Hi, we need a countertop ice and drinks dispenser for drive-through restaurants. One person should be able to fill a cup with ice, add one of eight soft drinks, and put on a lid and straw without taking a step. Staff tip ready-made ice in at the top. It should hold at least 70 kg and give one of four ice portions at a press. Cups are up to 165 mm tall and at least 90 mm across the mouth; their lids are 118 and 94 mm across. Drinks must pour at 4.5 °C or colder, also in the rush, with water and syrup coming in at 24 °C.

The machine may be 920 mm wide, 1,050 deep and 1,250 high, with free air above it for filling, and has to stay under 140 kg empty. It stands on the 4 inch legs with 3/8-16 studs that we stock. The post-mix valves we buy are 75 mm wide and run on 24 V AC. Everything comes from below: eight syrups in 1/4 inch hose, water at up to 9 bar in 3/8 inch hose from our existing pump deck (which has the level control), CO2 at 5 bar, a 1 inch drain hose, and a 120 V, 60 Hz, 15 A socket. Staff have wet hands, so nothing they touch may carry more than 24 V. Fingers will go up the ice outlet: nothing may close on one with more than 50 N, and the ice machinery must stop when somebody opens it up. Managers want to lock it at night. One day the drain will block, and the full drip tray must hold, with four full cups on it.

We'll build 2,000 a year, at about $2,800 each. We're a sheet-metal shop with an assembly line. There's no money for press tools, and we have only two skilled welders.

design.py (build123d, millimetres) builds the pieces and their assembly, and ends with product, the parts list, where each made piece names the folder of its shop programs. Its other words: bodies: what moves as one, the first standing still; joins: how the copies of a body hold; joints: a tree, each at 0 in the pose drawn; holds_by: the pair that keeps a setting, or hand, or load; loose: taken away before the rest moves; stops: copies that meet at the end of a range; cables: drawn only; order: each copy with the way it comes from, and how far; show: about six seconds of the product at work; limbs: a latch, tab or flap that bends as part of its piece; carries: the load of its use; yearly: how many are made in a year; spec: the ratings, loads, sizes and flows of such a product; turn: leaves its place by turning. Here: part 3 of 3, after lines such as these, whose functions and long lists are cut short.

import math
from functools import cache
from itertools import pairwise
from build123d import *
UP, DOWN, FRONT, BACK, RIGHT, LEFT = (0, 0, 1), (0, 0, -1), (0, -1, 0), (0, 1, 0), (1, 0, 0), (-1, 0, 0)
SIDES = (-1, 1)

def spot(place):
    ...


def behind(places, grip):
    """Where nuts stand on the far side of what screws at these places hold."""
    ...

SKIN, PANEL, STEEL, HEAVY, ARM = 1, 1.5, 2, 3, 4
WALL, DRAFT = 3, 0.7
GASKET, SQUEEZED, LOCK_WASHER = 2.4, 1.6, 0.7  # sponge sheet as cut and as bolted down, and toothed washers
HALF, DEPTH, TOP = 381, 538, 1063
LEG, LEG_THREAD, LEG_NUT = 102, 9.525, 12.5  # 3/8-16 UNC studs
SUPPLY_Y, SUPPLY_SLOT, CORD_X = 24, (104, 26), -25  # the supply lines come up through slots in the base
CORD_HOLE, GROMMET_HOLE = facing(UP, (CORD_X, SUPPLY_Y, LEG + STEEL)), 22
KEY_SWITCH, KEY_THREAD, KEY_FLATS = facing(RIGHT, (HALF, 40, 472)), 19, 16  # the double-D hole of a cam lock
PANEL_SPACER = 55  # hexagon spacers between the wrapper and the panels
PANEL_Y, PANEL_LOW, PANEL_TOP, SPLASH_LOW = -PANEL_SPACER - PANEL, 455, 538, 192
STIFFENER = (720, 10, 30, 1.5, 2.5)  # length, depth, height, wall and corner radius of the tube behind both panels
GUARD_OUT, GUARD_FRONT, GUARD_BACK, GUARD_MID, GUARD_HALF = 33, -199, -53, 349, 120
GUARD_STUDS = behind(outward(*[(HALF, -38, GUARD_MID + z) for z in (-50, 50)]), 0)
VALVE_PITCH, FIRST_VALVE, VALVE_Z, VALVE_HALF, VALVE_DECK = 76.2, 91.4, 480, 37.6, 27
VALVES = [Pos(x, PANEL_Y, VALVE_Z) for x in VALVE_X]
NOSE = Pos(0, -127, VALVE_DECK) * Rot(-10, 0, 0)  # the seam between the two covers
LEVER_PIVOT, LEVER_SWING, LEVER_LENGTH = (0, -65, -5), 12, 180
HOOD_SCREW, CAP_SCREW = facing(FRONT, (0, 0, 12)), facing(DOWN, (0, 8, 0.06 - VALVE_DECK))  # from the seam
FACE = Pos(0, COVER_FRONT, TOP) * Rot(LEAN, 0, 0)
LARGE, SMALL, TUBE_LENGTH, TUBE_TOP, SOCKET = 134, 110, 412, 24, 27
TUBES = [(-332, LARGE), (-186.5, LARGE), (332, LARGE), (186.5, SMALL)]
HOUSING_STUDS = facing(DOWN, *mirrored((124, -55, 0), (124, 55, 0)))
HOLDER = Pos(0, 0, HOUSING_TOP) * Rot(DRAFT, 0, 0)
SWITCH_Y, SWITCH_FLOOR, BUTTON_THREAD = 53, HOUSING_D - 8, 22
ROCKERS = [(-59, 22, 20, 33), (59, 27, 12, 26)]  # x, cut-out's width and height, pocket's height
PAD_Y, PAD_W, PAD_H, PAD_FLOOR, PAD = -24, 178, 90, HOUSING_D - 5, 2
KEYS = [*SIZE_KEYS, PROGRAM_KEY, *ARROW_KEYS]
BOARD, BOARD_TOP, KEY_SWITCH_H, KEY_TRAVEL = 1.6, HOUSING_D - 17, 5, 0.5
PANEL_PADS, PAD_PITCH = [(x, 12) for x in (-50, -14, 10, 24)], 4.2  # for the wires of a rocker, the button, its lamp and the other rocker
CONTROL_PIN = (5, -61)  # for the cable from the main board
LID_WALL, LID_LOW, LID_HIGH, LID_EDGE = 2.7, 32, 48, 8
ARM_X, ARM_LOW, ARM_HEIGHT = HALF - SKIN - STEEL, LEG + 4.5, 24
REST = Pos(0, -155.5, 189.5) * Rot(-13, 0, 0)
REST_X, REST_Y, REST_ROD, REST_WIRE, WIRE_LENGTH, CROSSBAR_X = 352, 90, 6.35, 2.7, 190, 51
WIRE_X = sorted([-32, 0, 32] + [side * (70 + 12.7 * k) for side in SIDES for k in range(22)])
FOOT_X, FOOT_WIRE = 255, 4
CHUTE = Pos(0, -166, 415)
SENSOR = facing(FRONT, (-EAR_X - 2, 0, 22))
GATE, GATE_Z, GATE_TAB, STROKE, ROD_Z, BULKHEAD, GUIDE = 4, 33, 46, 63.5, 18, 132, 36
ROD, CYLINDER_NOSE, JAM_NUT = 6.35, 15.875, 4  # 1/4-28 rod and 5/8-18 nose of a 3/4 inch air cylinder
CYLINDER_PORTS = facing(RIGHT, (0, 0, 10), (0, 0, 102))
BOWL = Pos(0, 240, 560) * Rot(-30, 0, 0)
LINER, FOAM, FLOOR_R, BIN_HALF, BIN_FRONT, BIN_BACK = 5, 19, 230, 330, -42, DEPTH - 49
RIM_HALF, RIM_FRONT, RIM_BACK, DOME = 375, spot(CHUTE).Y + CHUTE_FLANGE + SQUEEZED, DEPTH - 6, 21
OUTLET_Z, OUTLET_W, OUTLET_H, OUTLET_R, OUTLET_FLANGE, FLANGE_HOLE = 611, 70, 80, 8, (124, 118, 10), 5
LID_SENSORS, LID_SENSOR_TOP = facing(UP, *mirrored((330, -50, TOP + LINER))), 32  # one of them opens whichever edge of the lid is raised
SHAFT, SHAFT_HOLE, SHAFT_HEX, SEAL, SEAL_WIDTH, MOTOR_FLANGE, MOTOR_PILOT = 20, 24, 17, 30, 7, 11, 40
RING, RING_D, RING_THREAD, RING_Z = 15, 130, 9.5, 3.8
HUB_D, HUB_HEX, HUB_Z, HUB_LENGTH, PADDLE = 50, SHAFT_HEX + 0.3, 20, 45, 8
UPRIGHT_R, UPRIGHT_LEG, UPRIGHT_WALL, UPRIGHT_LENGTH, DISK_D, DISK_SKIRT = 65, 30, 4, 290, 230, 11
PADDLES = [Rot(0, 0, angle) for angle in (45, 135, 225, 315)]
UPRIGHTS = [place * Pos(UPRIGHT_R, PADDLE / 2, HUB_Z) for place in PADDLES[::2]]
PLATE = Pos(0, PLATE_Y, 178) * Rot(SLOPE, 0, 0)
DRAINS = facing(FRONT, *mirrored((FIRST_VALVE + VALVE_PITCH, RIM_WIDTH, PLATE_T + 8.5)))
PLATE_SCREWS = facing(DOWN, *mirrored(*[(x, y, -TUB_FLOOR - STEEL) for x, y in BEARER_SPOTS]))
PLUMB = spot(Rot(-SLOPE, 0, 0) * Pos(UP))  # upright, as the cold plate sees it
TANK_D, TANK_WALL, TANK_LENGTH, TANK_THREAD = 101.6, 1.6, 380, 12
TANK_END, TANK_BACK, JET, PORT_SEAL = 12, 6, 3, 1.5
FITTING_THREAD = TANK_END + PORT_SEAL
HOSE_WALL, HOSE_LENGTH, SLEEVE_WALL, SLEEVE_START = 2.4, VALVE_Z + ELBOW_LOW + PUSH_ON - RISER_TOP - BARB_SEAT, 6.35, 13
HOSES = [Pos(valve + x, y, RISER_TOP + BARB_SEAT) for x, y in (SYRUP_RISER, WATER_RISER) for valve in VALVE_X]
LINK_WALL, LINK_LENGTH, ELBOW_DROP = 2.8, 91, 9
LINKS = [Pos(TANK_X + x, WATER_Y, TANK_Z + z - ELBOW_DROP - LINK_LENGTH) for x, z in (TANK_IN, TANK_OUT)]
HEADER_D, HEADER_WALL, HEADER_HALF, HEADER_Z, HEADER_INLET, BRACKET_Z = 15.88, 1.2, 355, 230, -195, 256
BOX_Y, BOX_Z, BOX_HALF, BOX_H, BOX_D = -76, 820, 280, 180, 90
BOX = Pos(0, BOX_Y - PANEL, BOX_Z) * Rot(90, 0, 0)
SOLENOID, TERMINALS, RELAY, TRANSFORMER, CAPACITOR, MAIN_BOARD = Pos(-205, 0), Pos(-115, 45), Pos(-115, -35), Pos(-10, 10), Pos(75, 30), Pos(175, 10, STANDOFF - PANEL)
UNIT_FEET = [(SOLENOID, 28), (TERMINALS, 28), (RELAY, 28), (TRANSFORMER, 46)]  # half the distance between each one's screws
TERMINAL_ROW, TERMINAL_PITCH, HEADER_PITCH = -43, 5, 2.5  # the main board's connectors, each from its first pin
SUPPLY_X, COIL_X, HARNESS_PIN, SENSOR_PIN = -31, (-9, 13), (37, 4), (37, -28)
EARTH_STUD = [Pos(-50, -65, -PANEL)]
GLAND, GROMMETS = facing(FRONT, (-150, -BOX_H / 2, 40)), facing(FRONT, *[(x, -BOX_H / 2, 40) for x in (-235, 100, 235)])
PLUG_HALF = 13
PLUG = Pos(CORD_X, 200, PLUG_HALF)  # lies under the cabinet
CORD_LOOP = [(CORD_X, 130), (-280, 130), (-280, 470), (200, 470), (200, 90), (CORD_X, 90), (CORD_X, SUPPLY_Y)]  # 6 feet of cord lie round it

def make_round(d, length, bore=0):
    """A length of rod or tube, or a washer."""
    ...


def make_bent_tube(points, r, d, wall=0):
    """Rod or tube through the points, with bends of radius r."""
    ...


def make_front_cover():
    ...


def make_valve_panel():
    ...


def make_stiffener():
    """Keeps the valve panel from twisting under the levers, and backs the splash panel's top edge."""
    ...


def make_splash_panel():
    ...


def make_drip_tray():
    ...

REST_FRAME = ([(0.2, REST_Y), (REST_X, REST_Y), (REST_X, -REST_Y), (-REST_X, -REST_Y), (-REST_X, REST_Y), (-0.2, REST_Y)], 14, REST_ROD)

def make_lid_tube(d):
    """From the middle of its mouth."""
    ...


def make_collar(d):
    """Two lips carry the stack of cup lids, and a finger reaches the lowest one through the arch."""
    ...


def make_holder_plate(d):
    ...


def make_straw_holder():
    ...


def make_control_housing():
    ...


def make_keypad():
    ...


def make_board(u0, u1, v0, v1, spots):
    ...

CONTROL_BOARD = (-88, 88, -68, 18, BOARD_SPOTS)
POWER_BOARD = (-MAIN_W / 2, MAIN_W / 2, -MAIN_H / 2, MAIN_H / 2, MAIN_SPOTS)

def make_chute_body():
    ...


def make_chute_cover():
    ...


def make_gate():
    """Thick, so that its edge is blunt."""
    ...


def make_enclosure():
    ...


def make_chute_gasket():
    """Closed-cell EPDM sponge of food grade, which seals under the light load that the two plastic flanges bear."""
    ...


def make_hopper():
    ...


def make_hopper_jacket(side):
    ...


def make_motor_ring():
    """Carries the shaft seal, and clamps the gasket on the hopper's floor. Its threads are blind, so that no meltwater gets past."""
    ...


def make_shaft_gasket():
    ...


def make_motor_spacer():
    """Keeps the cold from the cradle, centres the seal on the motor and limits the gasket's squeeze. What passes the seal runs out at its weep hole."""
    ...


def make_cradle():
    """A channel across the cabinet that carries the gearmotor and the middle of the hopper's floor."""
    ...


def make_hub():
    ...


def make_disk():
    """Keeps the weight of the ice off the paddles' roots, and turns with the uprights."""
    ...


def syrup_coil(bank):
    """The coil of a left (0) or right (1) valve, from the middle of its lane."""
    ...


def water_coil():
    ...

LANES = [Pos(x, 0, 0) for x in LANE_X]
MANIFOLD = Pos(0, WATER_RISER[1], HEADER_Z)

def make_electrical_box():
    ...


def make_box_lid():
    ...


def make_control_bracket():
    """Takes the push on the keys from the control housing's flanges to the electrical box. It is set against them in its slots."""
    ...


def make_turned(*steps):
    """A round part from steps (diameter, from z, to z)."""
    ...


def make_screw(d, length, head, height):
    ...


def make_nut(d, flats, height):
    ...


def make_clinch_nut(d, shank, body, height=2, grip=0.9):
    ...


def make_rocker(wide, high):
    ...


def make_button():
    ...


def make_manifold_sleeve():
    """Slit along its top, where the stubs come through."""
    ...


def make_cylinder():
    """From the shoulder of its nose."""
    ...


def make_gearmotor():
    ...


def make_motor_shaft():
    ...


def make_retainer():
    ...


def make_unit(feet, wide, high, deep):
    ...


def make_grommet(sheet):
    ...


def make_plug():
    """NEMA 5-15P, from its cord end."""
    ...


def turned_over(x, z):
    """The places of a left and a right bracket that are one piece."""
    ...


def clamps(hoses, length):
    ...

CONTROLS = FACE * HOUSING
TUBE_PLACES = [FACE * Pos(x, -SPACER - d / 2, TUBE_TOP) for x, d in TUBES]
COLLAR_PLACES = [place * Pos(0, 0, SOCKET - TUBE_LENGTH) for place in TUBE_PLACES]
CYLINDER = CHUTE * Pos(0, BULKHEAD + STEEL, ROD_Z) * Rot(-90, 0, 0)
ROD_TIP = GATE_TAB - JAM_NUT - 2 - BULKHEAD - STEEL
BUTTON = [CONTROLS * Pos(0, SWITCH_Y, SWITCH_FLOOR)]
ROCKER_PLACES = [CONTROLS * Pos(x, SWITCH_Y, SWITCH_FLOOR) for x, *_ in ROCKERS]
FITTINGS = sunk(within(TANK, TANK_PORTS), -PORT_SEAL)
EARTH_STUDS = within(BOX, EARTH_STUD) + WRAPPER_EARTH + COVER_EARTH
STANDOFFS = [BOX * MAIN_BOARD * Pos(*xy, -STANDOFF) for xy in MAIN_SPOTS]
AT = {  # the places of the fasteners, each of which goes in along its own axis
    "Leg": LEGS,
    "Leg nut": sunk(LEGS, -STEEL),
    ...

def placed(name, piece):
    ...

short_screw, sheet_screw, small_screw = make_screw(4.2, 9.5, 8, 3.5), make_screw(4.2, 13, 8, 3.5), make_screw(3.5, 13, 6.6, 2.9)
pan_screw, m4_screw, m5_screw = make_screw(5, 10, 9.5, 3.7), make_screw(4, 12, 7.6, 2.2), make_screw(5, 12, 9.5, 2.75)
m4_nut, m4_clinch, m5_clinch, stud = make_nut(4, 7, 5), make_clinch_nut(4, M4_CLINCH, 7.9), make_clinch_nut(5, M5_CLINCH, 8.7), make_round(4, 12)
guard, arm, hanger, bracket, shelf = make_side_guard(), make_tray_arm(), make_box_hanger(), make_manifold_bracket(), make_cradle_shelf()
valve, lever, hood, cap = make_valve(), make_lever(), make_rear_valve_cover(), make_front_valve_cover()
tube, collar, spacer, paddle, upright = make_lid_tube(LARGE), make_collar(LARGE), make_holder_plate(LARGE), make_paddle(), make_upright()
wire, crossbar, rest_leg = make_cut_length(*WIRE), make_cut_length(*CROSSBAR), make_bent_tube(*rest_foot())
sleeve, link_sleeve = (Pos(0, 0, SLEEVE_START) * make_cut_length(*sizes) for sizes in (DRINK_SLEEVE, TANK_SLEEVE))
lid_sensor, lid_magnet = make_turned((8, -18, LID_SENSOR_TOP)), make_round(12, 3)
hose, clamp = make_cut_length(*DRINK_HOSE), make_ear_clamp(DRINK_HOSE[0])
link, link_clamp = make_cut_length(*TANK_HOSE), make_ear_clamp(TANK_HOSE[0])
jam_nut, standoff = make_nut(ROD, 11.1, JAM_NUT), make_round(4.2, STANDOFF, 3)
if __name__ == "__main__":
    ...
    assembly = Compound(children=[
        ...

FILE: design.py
        MANIFOLD * make_manifold_sleeve(),  # Manifold sleeve-1
        *[place * bracket for place in turned_over(0, BRACKET_Z)],  # Manifold bracket
        *placed("Manifold screw", short_screw),  # Manifold screw
        *[place * link for place in LINKS],  # Tank hose
        *[place * link_clamp for place in clamps(LINKS, LINK_LENGTH)],  # Tank hose clamp
        *[place * link_sleeve for place in LINKS],  # Tank hose sleeve
        *[place * hose for place in HOSES],  # Drink hose
        *[place * clamp for place in clamps(HOSES, HOSE_LENGTH)],  # Ear clamp
        *[place * sleeve for place in HOSES],  # Hose sleeve
        Location() * make_splash_panel(),  # Splash panel-1

        *[place * guard for place in turned_over(HALF, GUARD_MID)],  # Side guard
        *[place * make_turned((5.3, 0, 0.8), (4, 0, 10)) for place in GUARD_STUDS],  # Guard stud
        *placed("Guard nut", m4_nut),  # Guard nut
        *placed("Splash screw", pan_screw),  # Splash screw
        Location() * make_valve_panel(),  # Valve panel-1
        Pos(0, STIFFENER[1] / 2 - PANEL_SPACER, PANEL_LOW + 11.5) * make_stiffener(),  # Panel stiffener-1
        *placed("Panel screw", pan_screw),  # Panel screw
        *[place * valve for place in VALVES],  # Valve
        *[place * Pos(LEVER_PIVOT) * lever for place in VALVES],  # Valve lever
        *placed("Block screw", sheet_screw),  # Block screw
        *[place * hood for place in VALVES],  # Rear valve cover
        *[place * NOSE * cap for place in VALVES],  # Front valve cover
        *placed("Rear cover screw", small_screw),  # Rear cover screw
        *placed("Front cover screw", small_screw),  # Front cover screw
        Location() * make_hopper(),  # Hopper-1
        Location() * make_hopper_jacket(-1),  # Left jacket-1
        Location() * make_hopper_jacket(1),  # Right jacket-1
        *placed("Rim screw", sheet_screw),  # Rim screw
        *[place * lid_sensor for place in LID_SENSORS],  # Lid sensor
        *placed("Sensor nut", make_nut(8, 13, 4)),  # Sensor nut
        *[place * Pos(0, 0, LID_HIGH - LID_WALL - LINER - 3) * lid_magnet for place in LID_SENSORS],  # Lid magnet
        BOWL * make_motor_spacer(),  # Motor spacer-1
        BOWL * make_cradle(),  # Motor cradle-1
        *placed("Cradle screw", m5_screw),  # Cradle screw
        BOWL * make_gearmotor(),  # Gearmotor-1
        BOWL * make_motor_shaft(),  # Motor shaft-1
        BOWL * make_shaft_gasket(),  # Shaft gasket-1
        BOWL * Pos(0, 0, RING_Z) * make_motor_ring(),  # Motor ring-1
        BOWL * Pos(0, 0, RING_Z + RING - SEAL_WIDTH) * make_round(SEAL + 0.3, SEAL_WIDTH, SHAFT - 0.6),  # Shaft seal-1
        *placed("Motor washer", make_round(11, LOCK_WASHER, 6.4)),  # Motor washer
        *placed("Motor screw", make_screw(6, 50, 10, 6)),  # Motor screw
        BOWL * Pos(0, 0, HUB_Z) * make_hub(),  # Agitator hub-1
        *[BOWL * place * paddle for place in PADDLES],  # Paddle
        *[BOWL * place * upright for place in UPRIGHTS],  # Upright
        BOWL * Pos(0, 0, HUB_Z + HUB_LENGTH) * make_disk(),  # Agitator disk-1
        BOWL * Pos(0, 0, HUB_Z + HUB_LENGTH + WALL) * make_retainer(),  # Retainer-1
        Pos(0, RIM_FRONT, OUTLET_Z) * Rot(90, 0, 0) * make_chute_gasket(),  # Chute gasket-1
        CHUTE * make_chute_body(),  # Chute body-1
        CHUTE * make_chute_cover(),  # Chute cover-1
        *placed("Chute screw", small_screw),  # Chute screw
        *placed("Outlet bolt", make_screw(4, 20, 8, 3.1)),  # Outlet bolt
        *placed("Outlet nut", m4_nut),  # Outlet nut
        CHUTE * SENSOR[0] * make_round(6, 3),  # Cover magnet-1
        CHUTE * behind(SENSOR, 0.5)[0] * make_round(6, 25),  # Cover sensor-1
        CHUTE * make_gate(),  # Gate-1
        CHUTE * make_enclosure(),  # Cylinder enclosure-1
        *placed("Enclosure screw", small_screw),  # Enclosure screw
        CYLINDER * make_cylinder(),  # Cylinder-1
        CYLINDER * make_turned((ROD, ROD_TIP, 18), (19, 18, 30)),  # Cylinder rod-1
        CYLINDER * Pos(0, 0, -STEEL - 9.5) * make_nut(CYLINDER_NOSE, 23.8, 9.5),  # Nose nut-1
        *[CYLINDER * Pos(0, 0, ROD_TIP + 2 + z) * jam_nut for z in (JAM_NUT + GATE, 0)],  # Rod nut
        *[place * hanger for place in turned_over(0, BOX_Z)],  # Box hanger
        *placed("Hanger screw", short_screw),  # Hanger screw
        BOX * make_electrical_box(),  # Electrical box-1
        *placed("Box screw", short_screw),  # Box screw
        Location() * make_control_bracket(),  # Control bracket-1
        *placed("Bracket screw", short_screw),  # Bracket screw
        BOX * SOLENOID * make_unit(UNIT_FEET[0][1], 42, 130, 50),  # Gate solenoid-1
        BOX * TERMINALS * make_unit(UNIT_FEET[1][1], 42, 30, 24),  # Terminal block-1
        BOX * RELAY * make_unit(UNIT_FEET[2][1], 42, 30, 30),  # Motor relay-1
        BOX * TRANSFORMER * make_unit(UNIT_FEET[3][1], 78, 66, 70),  # Transformer-1
        *placed("Unit screw", short_screw),  # Unit screw
        BOX * CAPACITOR * make_turned((8, -11, 0), (40, 0, 72)),  # Capacitor-1
        BOX * behind([CAPACITOR], PANEL)[0] * make_nut(8, 13, 6.8),  # Capacitor nut-1
        *[place * standoff for place in STANDOFFS],  # Standoff
        BOX * MAIN_BOARD * make_board(*POWER_BOARD),  # Main board-1
        *placed("Main board screw", make_screw(3, 6, 5.6, 2.4)),  # Main board screw
        *[place * stud for place in EARTH_STUDS],  # Earth stud
        *placed("Earth washer", make_round(8, LOCK_WASHER, 4.3)),  # Earth washer
        *placed("Earth nut", make_nut(4, 7, 3.2)),  # Earth nut
        BOX * GLAND[0] * make_clinch_nut(9, 16, 21.3, 25, 8),  # Cord gland-1
        BOX * behind(GLAND, PANEL)[0] * make_nut(16, 22, 5),  # Gland nut-1
        *placed("Grommet", make_grommet(PANEL)),  # Grommet
        CORD_HOLE[0] * make_grommet(STEEL),  # Cord grommet-1
        PLUG * make_plug(),  # Mains plug-1
        BOX * make_box_lid(),  # Box lid-1
        *placed("Box lid screw", short_screw),  # Box lid screw
        *[Pos(x, 0, 0) * arm for x in (ARM - 2 * ARM_X, 0)],  # Tray arm
        *placed("Arm nut", m5_clinch),  # Arm nut
        *placed("Arm lock nut", make_nut(5, 8, 6.2)),  # Arm lock nut
        Location() * make_drip_tray(),  # Drip tray-1
        *placed("Tray screw", m5_screw),  # Tray screw
        REST * make_bent_tube(*REST_FRAME),  # Cup rest frame-1
        *[REST * Pos(x, WIRE_LENGTH / 2, (REST_ROD + REST_WIRE) / 2) * Rot(90, 0, 0) * wire for x in WIRE_X],  # Cup rest wire
        *[REST * Pos(side * CROSSBAR_X, REST_Y - REST_ROD / 2) * Rot(90, 0, 0) * crossbar for side in SIDES],  # Cup rest crossbar
        *[Pos(side * FOOT_X, 0, 0) * rest_leg for side in SIDES],  # Cup rest foot
        Location() * make_front_cover(),  # Front cover-1
        *placed("Cabinet screw", make_screw(4, 6, 7.6, 2.2)),  # Cabinet screw
        *placed("Deck nut", m4_clinch),  # Deck nut
        *placed("Deck screw", m4_screw),  # Deck screw
        *placed("Tube nut", m4_clinch),  # Tube nut
        *[FACE * Pos(x, 0, TUBE_TOP) * spacer for x, _ in TUBES[:3]],  # Large holder plate
        FACE * Pos(TUBES[3][0], 0, TUBE_TOP) * make_holder_plate(SMALL),  # Small holder plate-1
        *[place * tube for place in TUBE_PLACES[:3]],  # Large lid tube
        *[place * collar for place in COLLAR_PLACES[:3]],  # Large collar
        TUBE_PLACES[3] * make_lid_tube(SMALL),  # Small lid tube-1
        COLLAR_PLACES[3] * make_collar(SMALL),  # Small collar-1
        *placed("Tube screw", m4_screw),  # Tube screw
        CONTROLS * make_control_housing(),  # Control housing-1
        *[CONTROLS * place * stud for place in HOUSING_STUDS],  # Housing stud
        *placed("Housing nut", m4_nut),  # Housing nut
        CONTROLS * Pos(0, 0, PAD_FLOOR) * make_keypad(),  # Keypad-1
        CONTROLS * Pos(0, 0, BOARD_TOP - BOARD) * make_board(*CONTROL_BOARD),  # Control board-1
        *placed("Control board screw", make_screw(2.9, 9.5, 5.5, 2.4)),  # Control board screw
        ROCKER_PLACES[0] * make_rocker(*ROCKERS[0][1:3]),  # Mode switch-1
        ROCKER_PLACES[1] * make_rocker(*ROCKERS[1][1:3]),  # Agitator switch-1
        BUTTON[0] * make_button(),  # Ice button-1
        behind(BUTTON, WALL)[0] * make_nut(BUTTON_THREAD, 25, 5),  # Button nut-1
        FACE * HOLDER * make_straw_holder(),  # Straw holder-1
        *placed("Holder screw", m4_screw),  # Holder screw
        *placed("Holder nut", m4_nut),  # Holder nut
    ])


def made(material, finish, *names):
    return {name: {"folder": name.lower().replace(" ", "_"), "material": material, "finish": finish} for name in names}


def bought(what, *names, **words):
    return {name: {"bought": what, **words} for name in names}


def thread(d, pitch, start, end, male=True):
    return [{"male": male, "d": d, "pitch": pitch, "from": [0, 0, start], "to": [0, 0, end]}]


def copies(name, count=None):
    return [f"{name}-{k + 1}" for k in range(count or len(AT[name]))]


def axis_of(place, sign=1):
    return [round(sign * v, 5) for v in place.z_axis.direction]


def put(names, way=UP, travel=60):
    return {"put": [names] if isinstance(names, str) else names, "from": list(way), "travel": travel}


def driven(name, travel=25):
    """A step for each direction from which the copies of a fastener go in."""
    ways = {}
    for copy, place in zip(copies(name), AT[name]):
        ways.setdefault(tuple(axis_of(place)), []).append(copy)
    return [put(names, way, travel) for way, names in ways.items()]


def both_sides(name, count, sign):
    """Steps for copies that alternate left and right: from outside, or with a negative sign from inside."""
    return [put(copies(name, count)[k::2], (side * sign, 0, 0), 13.5) for k, side in enumerate(SIDES)]


def earthed(k):
    return [put(f"Earth stud-{k}", BACK, 20), put(f"Earth washer-{k}", FRONT, 20), put(f"Earth nut-{k}", FRONT, 20)]


def group(name, steps, way, travel):
    return [{"group": name, "steps": steps}, put("@" + name, way, travel)]


def joined(how, names, other):
    return [[name, other, how] for name in names]


def paired(how, names, others):
    return [[name, other, how] for name, other in zip(names, others)]


def at(place, *point):
    return [round(v, 2) for v in spot(place * Pos(point or (0, 0, 0)))]


def cable(d, colour, *points):
    points, through = [Vector(p) for p in points], []
    for a, b in pairwise(points):
        way, reach = (b - a).normalized(), min(25, 0.45 * (b - a).length)
        through += [(a + way * reach * (a is not points[0]), way), (b - way * reach * (b is not points[-1]), way)]
    return {"d": d, "finish": f"{colour} plastic", "through": [["cabinet", at(Pos(p)), at(Pos(way))] for p, way in through]}

def on(unit, x, y, z, rise=14):
    """The end of a wire on the front of a unit in the electrical box, and a point before it."""
    return [at(BOX * unit, x, y, z), at(BOX * unit, x, y, z + rise)]


def out_of(grommet, k):
    """The way of the kth wire through a grommet, and back over the valves."""
    x, y, z = at(BOX * GROMMETS[grommet], 5 * math.cos(k * math.pi / 3), 5 * math.sin(k * math.pi / 3), 0)
    return [(x, y, z + 14), (x, y, z - 20), (x, y + 110, z - 125)]


def mains_wiring():
    """From the plug to the transformer, and through the relay to the capacitor motor"""
    gland, earth, y = at(BOX * GLAND[0], 0, 0, -8), on(EARTH_STUD[0], 0, 0, 12), SUPPLY_Y - 2
    terminal, relay, primary = lambda x, y: on(TERMINALS, x, y, 24, 24), lambda x: on(RELAY, x, 8, 30), lambda y: on(TRANSFORMER, -30, y, 70, 9)
    to_motor = lambda k: [at(BOX, 60, -60, 45), *out_of(1, k), (100 + 3 * k, 40, 500), *(at(BOWL, r, 0, -170 - 8 * k) for r in (70, 45))]
    return [
        cable(9, "black", at(PLUG), *[(*corner, PLUG_HALF) for corner in CORD_LOOP], (CORD_X, SUPPLY_Y, 140), (CORD_X, y, 225), (gland[0], y, 290), (gland[0], y, 520), (gland[0], -10, 600), (*gland[:2], 690), gland),
        cable(3, "black", gland, at(BOX, -152, 0, 48), *terminal(-13, -8)[::-1]),
        cable(3, "white", gland, at(BOX, -146, 0, 54), *terminal(0, -8)[::-1]),
        cable(3, "green", gland, at(BOX, -140, -70, 40), *earth[::-1]),
        cable(3, "black", *terminal(-13, 8), *primary(25)[::-1]),
        cable(3, "white", *terminal(0, 8), *primary(12)[::-1]),
        cable(3, "black", *terminal(-13, 0), *relay(-13)[::-1]),
        cable(3, "black", *relay(0), at(BOX, -60, -45, 45), *to_motor(0)),
        cable(3, "white", *terminal(0, 0), at(BOX, -65, -35, 50), *to_motor(1)),
        cable(3, "green", *earth, *to_motor(2)),
        *[cable(3, "green", *earth, at(BOX, -150, -68, 22), at(BOX, -225, -70, 28), *out_of(0, 2 * k + 1)[:2], at(stud, 0, 0, 40), at(stud, 0, 0, 12)) for k, stud in enumerate(EARTH_STUDS[1:])],
        *[cable(3, "brown", *on(CAPACITOR, 7 * side, 0, 72, 8), at(BOX, 70, -15, 80), *to_motor(k)) for k, side in enumerate(SIDES, 3)],
    ]


def low_voltage_wiring():
    """24 V through the key switch to the valves and the main board, and from there to the coils and the controls"""
    board, secondary = lambda x, y: on(MAIN_BOARD, x, y, BOARD, 26), lambda y: [*on(TRANSFORMER, 30, y, 70, 9), at(BOX, 70, -15, 80)]
    terminal = lambda x, k: board(x + k * TERMINAL_PITCH, TERMINAL_ROW)
    key = lambda k: [at(KEY_SWITCH[0], 0, 6 * k - 3, z) for z in (-38, -65)]
    valve = lambda place, k, out=8: [at(place, 0, y, 10 + 6 * k) for y in (0, out)]
    sensor = lambda k: [at(CHUTE * SENSOR[0], 0, 2 * k - 1, z) for z in (-45, -25.5)]
    lid_sensor = lambda n, k: [(SIDES[n] * (314 - 4 * k), -115, 960), *(at(LID_SENSORS[n], SIDES[n] * (1.5 - 3 * k), 0, z) for z in (-50, -18))]
    controls = [at(CONTROLS, *CONTROL_PIN, z) for z in (-15, BOARD_TOP - BOARD)]
    cables = [
        cable(2.5, "red", *secondary(-25), *out_of(2, 0), *key(0)[::-1]),
        cable(2.5, "red", *terminal(SUPPLY_X, 0), *out_of(2, 1), *key(1)[::-1]),
        cable(2.5, "blue", *secondary(-15), *terminal(SUPPLY_X, 1)[::-1]),
        cable(2.5, "red", *key(1), *valve(VALVES[-1], 0, -PANEL_Y)[::-1]),
        cable(2.5, "blue", *terminal(SUPPLY_X, 1), *out_of(2, 2), *valve(VALVES[-1], 1, 25 - PANEL_Y)[::-1]),
        # The sensors of the chute's cover and of the lid lie in series in the supply of the relay's and the solenoid's coils
        cable(1.5, "grey", *board(*SENSOR_PIN), *out_of(2, 4)[:2], (-47, -112, 690), *sensor(0)),
        cable(1.5, "grey", *sensor(1)[::-1], (-47, -115, 686), (-150, -135, 686), (-314, -115, 700), *lid_sensor(0, 0)),
        cable(1.5, "grey", *lid_sensor(0, 1)[::-1], *lid_sensor(1, 1)),
        cable(1.5, "grey", *board(SENSOR_PIN[0], SENSOR_PIN[1] + HEADER_PITCH), *out_of(2, 5)[:2], (314, -115, 700), *lid_sensor(1, 0)),
        cable(5, "grey", *board(*HARNESS_PIN), *out_of(2, 3)[:2], (150, -135, 690), *controls),
    ]
    for k, colour in enumerate(("red", "blue")):
        cables += [
            *[cable(2.5, colour, *valve(a, k), *valve(b, k)[::-1]) for a, b in pairwise(VALVES)],
            cable(2, "yellow", *terminal(COIL_X[0], k), at(BOX, 60, -70, 55), at(BOX, -150, -55, 62), *on(SOLENOID, 0, 8 * k - 40, 50)[::-1]),
            cable(2, "orange", *terminal(COIL_X[1], k), at(BOX, 60, -55, 60), *on(RELAY, 13 * k, -8, 30)[::-1]),
        ]
    for (x, depth), (u, v) in zip([(ROCKERS[0][0], 20), (0, 42), (0, 42), (ROCKERS[1][0], 20)], PANEL_PADS):
        for k in (0, 1):
            pad, tab, z = (u + k * PAD_PITCH, v), (x + (k - 0.5) * PAD_PITCH, SWITCH_Y + math.copysign(3, u)), SWITCH_FLOOR - depth
            cables.append(cable(1.5, "white", at(CONTROLS, *pad, BOARD_TOP - BOARD), at(CONTROLS, *pad, z - 14), at(CONTROLS, *tab, z - 14), at(CONTROLS, *tab, z)))
    return cables


def gas_and_probe_lines():
    """CO2 to the gate's valve, its cylinder and the carbonator, and the probes' leads and their return to the pump deck"""
    probe_lead = lambda k: [(225, 21, 325), (225, 21, 135), (205, 46, 135), (CORD_X + 6.3, 46, 135), *((CORD_X + 6.3, SUPPLY_Y + 5 * k - 2.5, z) for z in (125, 0))]
    cables = [cable(6.35, "white", at(BOX * SOLENOID, -17, -65, 42), *out_of(0, 4), (-234, 21, 500), (-234, 21, 0))]
    for k, port in enumerate(CYLINDER_PORTS):
        crossing = [(-100, 15, 545 - 8 * k), (45, 15, 535 - 8 * k)]
        cables.append(cable(6.35, "white", at(BOX * SOLENOID, 10 * k - 10, -65, 30 + 14 * k), *out_of(0, 2 * k), *crossing, *(at(CYLINDER * port, 0, 0, z) for z in (50, 28))))
    for port, end, d, way_out in [(3, 35, 6.35, [(205, 21, 340), (205, 21, 0)]), *((k, 21, 2.5, probe_lead(k)) for k in (0, 1))]:
        cables.append(cable(d, "white", *(at(FITTINGS[port], 0, 0, z) for z in (end, end + 14)), *way_out))
    # The tank is the probes' other pole: its lead starts under a screw of the cold plate, to which the tank is screwed
    lug = [at(PLATE * PLATE_SCREWS[1], 0, 0, z) for z in (2.75, 20)]
    cables.append(cable(2.5, "green", *lug, (300, 52, 135), (CORD_X - 6.3, 52, 135), *((CORD_X - 6.3, SUPPLY_Y + 2.5, z) for z in (125, 0))))
    return cables


STAINLESS, ZINC_SHEET, BRIGHT, DARK, PALE = "stainless steel 304", "galvanised steel DX51D", "stainless steel", "#565a60 plastic", "#d9dcdf plastic"
HARD_STAINLESS = "stainless steel 420"
PLATE_UP, PLATE_OUT, BOWL_UP, FACE_UP, FACE_OUT = axis_of(PLATE), axis_of(PLATE * DRAINS[0]), axis_of(BOWL), axis_of(FACE), axis_of(CONTROLS)
PLATE_DOWN, BOWL_DOWN, FACE_DOWN, FACE_IN = ([-v for v in way] for way in (PLATE_UP, BOWL_UP, FACE_UP, FACE_OUT))
SYRUP_COILS, HOSE_BARBS, WATER_BARBS = copies("Syrup coil", 4) + copies("Right syrup coil", 4), copies("Hose barb"), copies("Water barb")
COILS, WIRES, LEVERS = [*SYRUP_COILS, "Water coil-1", "Soda coil-1"], copies("Cup rest wire", len(WIRE_X)), copies("Valve lever", 8)
LID_TUBES, COLLARS = [*copies("Large lid tube", 3), "Small lid tube-1"], [*copies("Large collar", 3), "Small collar-1"]
DRINK_HOSES, EAR_CLAMPS, TANK_CLAMPS = copies("Drink hose", 16), copies("Ear clamp", 32), copies("Tank hose clamp", 4)
AGITATOR = ["Motor shaft-1", "Agitator hub-1", *copies("Paddle", 4), *copies("Upright", 2), "Agitator disk-1", "Retainer-1"]

product = {
    "name": "Ice and beverage dispenser",
    "yearly": 2000,
    "pieces": {
        **made(STAINLESS, BRIGHT, "Wrapper", "Front cover", "Valve panel", "Panel stiffener", "Splash panel", "Side guard", "Tray arm", "Gate", "Cylinder enclosure",
               "Cup rest frame", "Cup rest wire", "Cup rest crossbar", "Cup rest foot", "Motor ring", "Agitator hub", "Paddle", "Upright",
               "Syrup coil", "Right syrup coil", "Water coil", "Soda coil", "Drain pipe", "Tank shell", "Tank front end", "Tank rear end", "Tank foot", "Tank rear foot",
               "Manifold", "Manifold stub", "Manifold bracket", "Cradle shelf"),
        **made(ZINC_SHEET, "zinc steel", "Base", "Front bearer", "Rear bearer", "Electrical box", "Box lid", "Box hanger", "Motor cradle"),
        **made("aluminium A356", "aluminium", "Cold plate"),
        **made("ABS", "#2e3033 plastic", "Lid"),
        **made("ABS", DARK, "Drip tray", "Front valve cover", "Rear valve cover", "Control housing", "Straw holder", "Large collar", "Small collar", "Large holder plate", "Small holder plate"),
        **made("ABS", PALE, "Large lid tube", "Small lid tube"),
        **made("copolyester", "clear", "Chute body", "Chute cover"),
        **made("HDPE", "white plastic", "Hopper"),
        **made("PP", "white plastic", "Agitator disk"),
        **made("acetal (POM)", "white plastic", "Motor spacer"),
        **made("foam", "#a9acaf plastic", "Left jacket", "Right jacket", "Plate cover", "Access cover", "Plate insulation", "Tank cover"),
        **made("silicone", PALE, "Keypad"),
        **made("rubber EPDM", "black rubber", "Shaft gasket"),
        **made("foam", "black rubber", "Chute gasket"),
        **made("FR4", "green plastic", "Control board", "Main board"),
        **made(ZINC_SHEET, "zinc steel", "Control bracket"),
        **bought("TAPPING 4.2x13", "Block screw", "Rim screw", finish=BRIGHT),
        **bought("TAPPING 4.2x9.5", "Wrapper screw", "Bearer screw", "Manifold screw", "Hanger screw", "Box screw", "Bracket screw", "Unit screw", "Box lid screw", finish=BRIGHT),
        **bought("TAPPING 3.5x13", "Rear cover screw", "Front cover screw", "Enclosure screw", "Chute screw", finish=BRIGHT),
        **bought("TAPPING 2.9x9.5", "Control board screw"),
        **bought("ISO7045 M5x10", "Panel screw", "Splash screw", finish=BRIGHT),
        **bought("ISO7045 M4x20", "Outlet bolt", finish=BRIGHT),
        **bought("ISO7045 M3x6", "Main board screw"),
        **bought("ISO7380 M4x6", "Cabinet screw", finish=BRIGHT),
        **bought("ISO7380 M4x12", "Deck screw", "Tube screw", "Holder screw", finish=BRIGHT),
        **bought("ISO7380 M5x30", "Plate screw", finish=BRIGHT),
        **bought("ISO7380 M5x12", "Cradle screw", "Tank screw", "Tray screw", finish=BRIGHT),
        **bought("ISO4762 M6x50", "Motor screw", finish=BRIGHT),
        **bought("ISO4032 M4", "Earth nut", finish=BRIGHT),
        **bought("ISO10511 M4", "Outlet nut", "Housing nut", "Holder nut", "Guard nut", finish=BRIGHT),
        **bought("ISO7040 M5", "Arm lock nut", finish=BRIGHT),
        **bought("ISO4032 M8", "Capacitor nut"),
        # Clinch nuts and studs of the hardened kind that is sold for stainless sheet
        **bought("CLINCH M4", "Cabinet nut", "Deck nut", "Tube nut", material=HARD_STAINLESS, finish=BRIGHT),
        **bought("CLINCH M5", "Panel nut", "Shelf nut", "Arm nut", material=HARD_STAINLESS, finish=BRIGHT),
        **bought("STUD M4x12", "Cover pin", "Housing stud", "Earth stud", material=HARD_STAINLESS, finish=BRIGHT),
        **bought("weld stud M4 x 10, ISO 13918 type PT", "Guard stud", material=STAINLESS, finish=BRIGHT, threads=thread(4, 0.7, 1, 10)),
        **bought("STUD M5x15", "Arm stud"),
        **bought("STANDOFF M3x10", "Standoff"),
        **bought("GLAND M16", "Cord gland"),
        **bought("MAGNET 6x3", "Cover magnet"),
        **bought("MAGNET 12x3", "Lid magnet"),
        **bought("ISO4035 M8", "Sensor nut", finish=BRIGHT),
        **bought("threaded reed sensor M8 x 50, 10 mm range, 48 V 0.5 A", "Lid sensor", material=STAINLESS, finish=BRIGHT, threads=thread(8, 1.25, -18, LID_SENSOR_TOP)),
        **bought("toothed lock washer for M6", "Motor washer", material=STAINLESS, finish=BRIGHT),
        **bought("toothed lock washer for M4", "Earth washer", material=STAINLESS, finish=BRIGHT),
        **bought("gland lock nut M16 x 1.5", "Gland nut", material="PA6", finish=DARK, threads=thread(16, 1.5, 0, 5, False)),
        **bought("grommet for a 22 mm hole in 2 mm sheet", "Cord grommet", material="rubber", finish="black rubber"),
        **bought("grommet for a 22 mm hole in 1.5 mm sheet", "Grommet", material="rubber", finish="black rubber"),
        **bought("adjustable equipment leg 4 inch, 3/8-16", "Leg", material="PA6-GF30", finish="#8d9094 plastic", threads=thread(LEG_THREAD, 1.5875, 0, 14)),
        **bought("hexagon spacer M5 x 55, male-female", "Panel spacer", material=STAINLESS, finish=BRIGHT, threads=thread(5, 0.8, 0, -8) + thread(5, 0.8, PANEL_SPACER, PANEL_SPACER - 12, False)),
        **bought("round weld nut 3/8-16 with pilot", "Leg nut", material="steel", finish="zinc steel", threads=thread(LEG_THREAD, 1.5875, -1.2, 9.5, False)),
        **bought("round spacer 16 x 20 for M5", "Plate spacer", material="PA6", finish="white plastic"),
        **bought("braided beverage hose, 1/4 inch bore, 17 bar", "Drink hose", material="TPE", finish="white plastic"),
        **bought("braided beverage hose, 3/8 inch bore, 17 bar", "Tank hose", material="TPE", finish="white plastic"),
        **bought("socket-weld hose barb, 1/4 inch", "Hose barb", material=STAINLESS, finish=BRIGHT),
        **bought("socket-weld hose barb, 3/8 inch", "Water barb", material=STAINLESS, finish=BRIGHT),
        **bought("closed-cell pipe insulation 11 x 6", "Hose sleeve", material="foam", finish="black rubber"),
        **bought("closed-cell pipe insulation 15 x 6", "Tank hose sleeve", material="foam", finish="black rubber"),
        **bought("slit closed-cell pipe insulation 16 x 6", "Manifold sleeve", material="foam", finish="black rubber"),
        **bought("stepless ear clamp 12.3", "Ear clamp", material=STAINLESS, finish=BRIGHT),
        **bought("stepless ear clamp 15.7", "Tank hose clamp", material=STAINLESS, finish=BRIGHT),
        **bought("post-mix lever valve 24 VAC, 90 mL/s, with mounting block and return spring", "Valve", material="acetal (POM)", finish=DARK, grams=600),
        **bought("post-mix lever valve 24 VAC, 90 mL/s, with mounting block and return spring", "Valve lever", material="acetal (POM)", finish=DARK),
        **bought("gearmotor 120 V 60 Hz 90 W, 12 rpm, 50 N m, with thermal cut-out", "Gearmotor", material="aluminium", finish="grey paint", grams=4500),
        **bought("gearmotor 120 V 60 Hz 90 W, 12 rpm, 50 N m, with thermal cut-out", "Motor shaft", material=STAINLESS, finish=BRIGHT, threads=thread(8, 1.25, HUB_Z + HUB_LENGTH - 1, HUB_Z + HUB_LENGTH - 21, False)),
        **bought("rubber-cased lip seal 20 x 30 x 7, food grade EPDM", "Shaft seal", material="rubber EPDM", finish="black rubber"),
        **bought("flanged wing screw M8 x 20", "Retainer", material=STAINLESS, finish=BRIGHT, threads=thread(8, 1.25, 0, -20)),
        **bought("double-acting air cylinder, 3/4 inch bore, 2 1/2 inch stroke, with speed controllers", "Cylinder", material=STAINLESS, finish=BRIGHT, grams=120, threads=thread(CYLINDER_NOSE, 1.411, 0, -14)),
        **bought("double-acting air cylinder, 3/4 inch bore, 2 1/2 inch stroke, with speed controllers", "Cylinder rod", material=STAINLESS, finish=BRIGHT, threads=thread(ROD, 0.907, ROD_TIP, ROD_TIP + 16)),
        **bought("jam nut 5/8-18", "Nose nut", material=STAINLESS, finish=BRIGHT, threads=thread(CYLINDER_NOSE, 1.411, 0, 9.5, False)),
        **bought("jam nut 1/4-28", "Rod nut", material=STAINLESS, finish=BRIGHT, threads=thread(ROD, 0.907, 0, JAM_NUT, False)),
        **bought("barrel reed sensor 6 x 25, 48 V 0.5 A", "Cover sensor", material="PA6", finish=DARK),
        **bought("carbonator level probe, M12 x 1.5", "Level probe", material=STAINLESS, finish=BRIGHT, threads=thread(TANK_THREAD, 1.5, 0, -FITTING_THREAD)),
        **bought("bonded seal M12, stainless ring with an EPDM lip", "Port seal", material=STAINLESS, finish=BRIGHT),
        **bought("relief valve 12 bar, M12 x 1.5", "Relief valve", material=STAINLESS, finish=BRIGHT, threads=thread(TANK_THREAD, 1.5, 0, -FITTING_THREAD)),
        **bought("CO2 ball check valve, M12 x 1.5 to 1/4 flare", "Check valve", material=STAINLESS, finish=BRIGHT, threads=thread(TANK_THREAD, 1.5, 0, -FITTING_THREAD)),
        **bought("double check valve with 3 mm jet, M12 x 1.5 to 3/8 swivel barb", "Water check valve", material=STAINLESS, finish=BRIGHT, threads=thread(TANK_THREAD, 1.5, 0, -FITTING_THREAD)),
        **bought("long swivel elbow, M12 x 1.5 to 3/8 barb", "Outlet elbow", material=STAINLESS, finish=BRIGHT, threads=thread(TANK_THREAD, 1.5, 0, -FITTING_THREAD)),
        **bought("5/2 solenoid air valve 24 V 3 W with regulators: 3 bar to open, 1 bar to shut", "Gate solenoid", material="aluminium", finish="aluminium", grams=400),
        **bought("fused mains terminal block, 3 poles, 5 A", "Terminal block", material="PA6", finish=DARK),
        **bought("power relay, 1.2 W coil for 24 V, contacts for a 120 V motor", "Motor relay", material="PA6", finish=DARK),
        **bought("class 2 transformer 120 V to 24 V, 80 VA, with thermal fuse", "Transformer", material="steel", finish="grey paint", grams=1600),
        **bought("motor capacitor 20 uF 250 V with M8 stud", "Capacitor", material="aluminium", finish="aluminium", grams=110, threads=thread(8, 1.25, 0, -11)),
        **bought("mains plug NEMA 5-15P, 125 V 15 A", "Mains plug", material="PVC", finish="black plastic"),
        **bought("key switch 24 V 4 A, 19 mm", "Key switch", material="zinc", finish="chrome", threads=thread(KEY_THREAD, 1, 0, -16)),
        **bought("panel nut M19 x 1", "Key switch nut", material="brass", finish="chrome", threads=thread(KEY_THREAD, 1, 0, 4, False)),
        **bought("snap-in rocker switch, 22 x 20", "Mode switch", material="PA6", finish=PALE),
        **bought("snap-in rocker switch, 27 x 12", "Agitator switch", material="PA6", finish=PALE),
        **bought("push button 22 mm with LED lamp 5 V", "Ice button", material="PC", finish="#3fae5a plastic", threads=thread(BUTTON_THREAD, 1, 0, -14)),
        **bought("panel nut M22 x 1", "Button nut", material="PA6", finish=DARK, threads=thread(BUTTON_THREAD, 1, 0, 5, False)),
    },
    "bodies": {
        "cabinet": ["Base-1"],
        "lid": ["Lid-1", *copies("Lid magnet", 2)],
        "agitator": AGITATOR,
        "gate": ["Gate-1", "Cylinder rod-1", *copies("Rod nut", 2)],
        **{f"lever {k + 1}": [name] for k, name in enumerate(LEVERS)},
    },
    "joins": [
        *joined("press", copies("Arm stud", 4), "Base-1"),
        *joined("press", [*copies("Panel nut"), *copies("Cabinet nut"), *copies("Cover pin", 2), "Earth stud-2"], "Wrapper-1"),
        *joined("press", [*copies("Tube nut"), *copies("Deck nut"), *copies("Housing stud", 4), "Earth stud-3"], "Front cover-1"),
        *joined("press", [*copies("Standoff", 4), "Earth stud-1"], "Electrical box-1"),
        *paired("press", copies("Arm nut"), copies("Tray arm", 2) * 2),
        *paired("press", copies("Shelf nut"), copies("Cradle shelf", 2) * 2),
        ["Shaft seal-1", "Motor ring-1", "press"],
        *[["Cold plate-1", coil, "overmould"] for coil in COILS],  # the aluminium is cast round the coils
        # Sealant, contact adhesive under the foam, solvent cement in the collars, and epoxy on magnets and sensor
        *joined("glue", [*copies("Drain pipe"), "Plate insulation-1", "Plate cover-1"], "Cold plate-1"),
        ["Tank cover-1", "Plate insulation-1", "glue"], ["Manifold sleeve-1", "Manifold-1", "glue"],
        *paired("glue", copies("Hose sleeve", 16) + copies("Tank hose sleeve", 2), DRINK_HOSES + copies("Tank hose", 2)),
        ["Left jacket-1", "Right jacket-1", "glue"],
        *paired("glue", COLLARS, LID_TUBES),
        *joined("glue", copies("Lid magnet", 2), "Lid-1"), ["Cover magnet-1", "Chute cover-1", "glue"], ["Cover sensor-1", "Chute body-1", "glue"],
        # TIG welds
        *joined("weld", ["Tank front end-1", "Tank rear end-1", "Tank foot-1", "Tank rear foot-1"], "Tank shell-1"),
        *paired("weld", HOSE_BARBS, SYRUP_COILS + copies("Manifold stub", 8) + SYRUP_COILS),
        *paired("weld", WATER_BARBS, ["Water coil-1", "Soda coil-1", "Water coil-1"]),
        *joined("weld", ["Soda coil-1", *copies("Manifold stub", 8), *copies("Manifold bracket", 2)], "Manifold-1"),
        ["Panel stiffener-1", "Valve panel-1", "weld"],
        *joined("weld", copies("Paddle", 4), "Agitator hub-1"),
        *paired("weld", copies("Upright", 2), copies("Paddle", 4)[::2]),
        # Resistance and stud welds
        *joined("weld", copies("Leg nut"), "Base-1"),
        *joined("weld", copies("Cradle shelf", 2), "Wrapper-1"),
        *paired("weld", copies("Guard stud", 4), copies("Side guard", 2) * 2),
        *joined("weld", WIRES + copies("Cup rest crossbar", 2) + copies("Cup rest foot", 2), "Cup rest frame-1"),
        # Lifted out for cleaning
        *joined("rests", copies("Cup rest foot", 2), "Drip tray-1"),
        ["Access cover-1", "Plate cover-1", "rests"],
        *paired("crimp", EAR_CLAMPS, DRINK_HOSES * 2),
        *paired("crimp", DRINK_HOSES, HOSE_BARBS),
        *paired("crimp", DRINK_HOSES, copies("Valve", 8) * 2),
        *paired("crimp", TANK_CLAMPS, copies("Tank hose", 2) * 2),
        *paired("crimp", copies("Tank hose", 2) * 2, [*WATER_BARBS[:2], "Water check valve-1", "Outlet elbow-1"]),
        # Pegs, panel clips and lips
        *joined("snap", ["Keypad-1", "Mode switch-1", "Agitator switch-1"], "Control housing-1"),
        *joined("snap", copies("Grommet"), "Electrical box-1"), ["Cord grommet-1", "Base-1", "snap"],
    ],
    "joints": [
        {"name": "lid", "type": "slide", "on": "cabinet", "moves": "lid", "at": [0, 0, TOP], "axis": UP, "range": [0, 250], "loose": True},
        {"name": "agitator", "type": "hinge", "on": "cabinet", "moves": "agitator", "at": at(BOWL), "axis": BOWL_UP},
        # CO2 at 3 bar opens the gate with 76 N; at 1 bar it shuts it with 28 N, throttled to 0.15 m/s, which does a finger no harm
        {"name": "gate", "type": "slide", "on": "cabinet", "moves": "gate", "at": at(CYLINDER), "axis": BACK, "range": [0, STROKE], "holds_by": "load"},
        # A cup pushes each lever, and the spring in its valve returns it
        *[{"name": f"lever {k + 1}", "type": "hinge", "on": "cabinet", "moves": f"lever {k + 1}", "at": at(valve, *LEVER_PIVOT), "axis": RIGHT, "range": [0, LEVER_SWING], "holds_by": "hand"} for k, valve in enumerate(VALVES)],
    ],
    "stops": [
        *[{"joint": "gate", "at": end, "between": ["Cylinder rod-1", "Cylinder-1"]} for end in (0, STROKE)],
        *[{"joint": f"lever {k + 1}", "at": end, "between": [name, f"Valve-{k + 1}"]} for k, name in enumerate(LEVERS) for end in (0, LEVER_SWING)],
    ],
    "limbs": [
        {"name": f"key {k + 1}", "of": "Keypad-1", "box": [[x - w, y - h, -8], [x + w, y + h, PAD + 2]], "at": at(CONTROLS, x, y + h, PAD_FLOOR + PAD), "axis": RIGHT, "range": [0, round(math.degrees(KEY_TRAVEL / h), 1)]}
        for k, ((x, y), (w, h)) in enumerate(zip(KEYS, [(16, 17)] * 4 + [(11.5, 9.5)] * 3))
    ],
    "cables": mains_wiring() + low_voltage_wiring() + gas_and_probe_lines(),
    "carries": [{"on": ["Hopper-1"], "newtons": 850}, {"on": ["Cup rest frame-1"], "newtons": 50}],

    "spec": {
        "size": [None, None, 1110], "grams": 120000, "volts": 120, "watts": 350,
        "work": [
            {"drive": "gate", "by": "fluid", "out": "gate", "travel": STROKE, "newtons": 60, "rated": 76},
            {"drive": "agitator", "by": "motor", "out": "agitator", "travel": 360, "newtons": 40000, "rated": 50000},
        ],
        "flows": [
            {"of": "syrup", "bar": 4.5, "in": at(PLATE * LANES[0] * Pos(syrup_coil(0)[0][0] + PLUMB * 15)), "out": at(HOSES[0], 0, 0, HOSE_LENGTH - 30), "bore": 4},
            {"of": "water", "bar": 9, "in": at(PLATE * Pos(water_coil()[0][0] + PLUMB * 15)), "out": at(HOSES[-1], 0, 0, HOSE_LENGTH - 30), "bore": JET},
        ],
        "loads": [{"in": "Tank shell-1", "bar": 9}, {"joint": "agitator", "newton_metres": 50}],
    },
    "order": [  # ear clamps are slid on first, and pinched once both tubes are in their hose
        put("Base-1"), *driven("Leg nut"), put(copies("Leg"), DOWN), put("Cord grommet-1"), *both_sides("Arm stud", 4, 1), *both_sides("Tray arm", 2, -1),
        *driven("Arm lock nut", 12), *driven("Arm nut"),
        {"group": "manifold", "steps": [
            put("Manifold-1"), put(copies("Manifold stub", 8)), put(HOSE_BARBS[8:16]), put("Manifold bracket-1", LEFT), put("Manifold bracket-2", RIGHT),
        ]},
        *group("cold plate", [
            put(COILS), put("Cold plate-1"),  # poured round the coils in the die
            put(HOSE_BARBS[:8] + WATER_BARBS[:2]), put(HOSE_BARBS[16:] + WATER_BARBS[2:], DOWN), {"put": ["@manifold"], "path": [[0, 0, -12], [0, -60, 0]]}, put("Manifold sleeve-1", DOWN),
            put("Plate insulation-1", PLATE_DOWN, 100), *driven("Plate spacer"), put(["Front bearer-1", "Rear bearer-1"], PLATE_DOWN), *driven("Plate screw", 35), *driven("Drain pipe"),
        ], UP, 100),
        *driven("Bearer screw"), put("Plate cover-1", UP, 100), put(copies("Tank hose", 2)),
        put(TANK_CLAMPS[:2], UP, LINK_LENGTH), put(copies("Tank hose sleeve", 2), UP, LINK_LENGTH), put(TANK_CLAMPS[2:]),
        *group("carbonator", [
            put("Tank front end-1"), put("Tank shell-1", BACK), put("Tank rear end-1", BACK), put(["Tank foot-1", "Tank rear foot-1"], DOWN),
            *driven("Port seal"), put([*copies("Level probe", 2), "Relief valve-1", "Check valve-1", "Water check valve-1", "Outlet elbow-1"], FRONT, 100),
        ], UP, 100),
        *driven("Tank screw"), put("Tank cover-1", UP, 220),
        *[{"group": f"shelf {k + 1}", "steps": [put(f"Cradle shelf-{k + 1}"), put(copies("Shelf nut")[k::2], BOWL_DOWN, 10)]} for k in (0, 1)],
        *group("wrapper", [
            put("Wrapper-1"), put("@shelf 1", RIGHT), put("@shelf 2", LEFT), *driven("Panel nut"), *driven("Cabinet nut"), put(copies("Cover pin", 2), BACK, 20), *earthed(2),
            put("Key switch-1", RIGHT), put("Key switch nut-1", LEFT),
        ], UP, 400),
        *driven("Wrapper screw"), *driven("Manifold screw"), *driven("Panel spacer"),
        *group("valve panel", [
            put("Valve panel-1"), put("Panel stiffener-1", BACK), *[put([f"Valve-{k + 1}", name], FRONT) for k, name in enumerate(LEVERS)], *driven("Block screw", 15),
            put(DRINK_HOSES, DOWN), put(EAR_CLAMPS[16:], DOWN, HOSE_LENGTH), put(copies("Hose sleeve", 16), DOWN, HOSE_LENGTH), put(EAR_CLAMPS[:16], DOWN),
        ], UP, 300),
        *driven("Panel screw"),
        *[{"group": f"guard {k + 1}", "steps": [put(f"Side guard-{k + 1}"), both_sides("Guard stud", 4, -1)[k]]} for k in (0, 1)],
        {"group": "splash panel", "steps": [put("Splash panel-1"), put("@guard 1", LEFT), put("@guard 2", RIGHT), *driven("Guard nut")]},
        *group("hopper", [
            put("Hopper-1"), put("Left jacket-1", LEFT, 400), put("Right jacket-1", RIGHT, 400), put("Shaft gasket-1", BOWL_UP), put("Motor ring-1", BOWL_UP), put("Shaft seal-1", BOWL_UP),
            put("Motor spacer-1", BOWL_DOWN), put("Motor cradle-1", BOWL_DOWN), put(["Gearmotor-1", "Motor shaft-1"], BOWL_DOWN, 100), *driven("Motor washer"), *driven("Motor screw", 55),
        ], UP, 760),
        *driven("Rim screw"), *[{"put": copies("Cradle screw")[k::2], "path": [[25 * v for v in BOWL_UP], [-25 * side, 0, 0], [0, -350, 200]]} for k, side in enumerate(SIDES)],
        put(copies("Lid sensor", 2)), *driven("Sensor nut", 35), put("Access cover-1", PLATE_OUT, 400),
        {"group": "agitator", "steps": [put("Agitator hub-1"), *[put(name, BOWL_UP) for name in AGITATOR[2:8]], put("Agitator disk-1", BOWL_UP, UPRIGHT_LENGTH)]},
        {"put": ["@agitator"], "path": [[50 * v for v in BOWL_UP], [0, -60, 60], [0, 0, 560]]},
        put("Retainer-1", BOWL_UP),
        {"group": "gate", "steps": [put("Cylinder enclosure-1"), put(["Cylinder-1", "Cylinder rod-1"], BACK, 110), put("Nose nut-1", FRONT, 100), put("Rod nut-1", FRONT), put("Gate-1", FRONT), put("Rod nut-2", FRONT)]},
        put("Chute gasket-1", FRONT),
        *group("chute", [put("Chute body-1"), put("@gate", BACK, 90), *driven("Enclosure screw"), put("Cover sensor-1", BACK)], FRONT, 260),
        *driven("Outlet bolt"), *[{"put": copies("Outlet nut")[k::2], "path": [[0, 11, 0], [30 * side, 0, 0], [0, 0, 60], [0, -200, 0]]} for k, side in enumerate(SIDES)],
        *group("chute cover", [put("Chute cover-1"), put("Cover magnet-1", BACK)], FRONT, 60), *driven("Chute screw"),
        put(copies("Rear valve cover", 8), UP, 100), *driven("Rear cover screw"),
        put(copies("Front valve cover", 8), axis_of(NOSE * HOOD_SCREW[0])), *driven("Front cover screw"),
        put(copies("Box hanger", 2), FRONT), *driven("Hanger screw", 15),
        *group("electrical box", [
            put("Electrical box-1"), put(copies("Standoff", 4), BACK), *earthed(1),
            put(["Gate solenoid-1", "Terminal block-1", "Motor relay-1", "Transformer-1", "Capacitor-1", "Main board-1"], FRONT, 100),
            *driven("Unit screw"), put("Capacitor nut-1", BACK), *driven("Main board screw"), put("Cord gland-1", DOWN), put("Gland nut-1", UP, 12), *driven("Grommet"),
            put("Control bracket-1", DOWN), *driven("Bracket screw"),
        ], FRONT, 100),
        *driven("Box screw"), put("Box lid-1", FRONT), *driven("Box lid screw"),
        # The splash panel tilts out under the levers once the tray is off
        {"put": ["@splash panel"], "turn": {"at": [0, PANEL_Y - 200, VALVE_Z], "axis": RIGHT, "angle": -21.7}, "path": [[0, -36, -91], [0, -300, 0]]},
        *driven("Splash screw"),
        put("Drip tray-1", FRONT, 200), *driven("Tray screw"),
        {"group": "controls", "steps": [
            put("Control housing-1"), put(["Keypad-1", "Mode switch-1", "Agitator switch-1", "Ice button-1"], FACE_OUT), put("Button nut-1", FACE_IN),
            put("Control board-1", FACE_IN, 80), *driven("Control board screw"),
        ]},
        *[{"group": f"lid holder {k + 1}", "steps": [put(tube), put(collar, FACE_DOWN)]} for k, (tube, collar) in enumerate(zip(LID_TUBES, COLLARS))],
        *group("front cover", [
            put("Front cover-1"), *earthed(3), *driven("Tube nut"), *driven("Deck nut"), put(copies("Housing stud", 4), FACE_OUT), put("@controls", FACE_IN, 100), *driven("Housing nut"),
            put("Straw holder-1", axis_of(FACE * HOLDER)), *driven("Holder screw"), *driven("Holder nut", 10),
            put([*copies("Large holder plate", 3), "Small holder plate-1"], FACE_OUT), *[put(f"@lid holder {k + 1}", FACE_OUT) for k in range(4)], *driven("Tube screw"),
        ], FRONT, 260),
        put(copies("Cabinet screw"), FRONT, 420), *driven("Deck screw"),
        {"group": "cup rest", "steps": [put("Cup rest frame-1"), put(copies("Cup rest crossbar", 2), axis_of(REST)), put(copies("Cup rest foot", 2), DOWN), put(WIRES, axis_of(REST))]},
        {"put": ["@cup rest"], "path": [[0, -12, 15], [0, 0, 55], [0, -220, 0]]},
        *group("lid", [put("Lid-1"), put(copies("Lid magnet", 2), DOWN)], UP, 60), put("Mains plug-1", BACK),
    ],
    "show": [
        {"light": True, "seconds": 0.3},
        {"move": {"lid": 250}, "seconds": 0.8},
        {"move": {"lid": 0}, "seconds": 0.8},
        {"move": {"key 2": 1.6}, "seconds": 0.2},
        {"move": {"key 2": 0, "gate": STROKE}, "seconds": 0.4},
        {"move": {"agitator": 270}, "seconds": 1.8, "steady": True},
        {"move": {"gate": 0}, "seconds": 0.4},
        {"move": {"lever 2": LEVER_SWING, "lever 6": LEVER_SWING, "lever 7": LEVER_SWING}, "seconds": 0.8},
        {"move": {"lever 2": 0, "lever 6": 0, "lever 7": 0}, "seconds": 0.6},
    ],
}
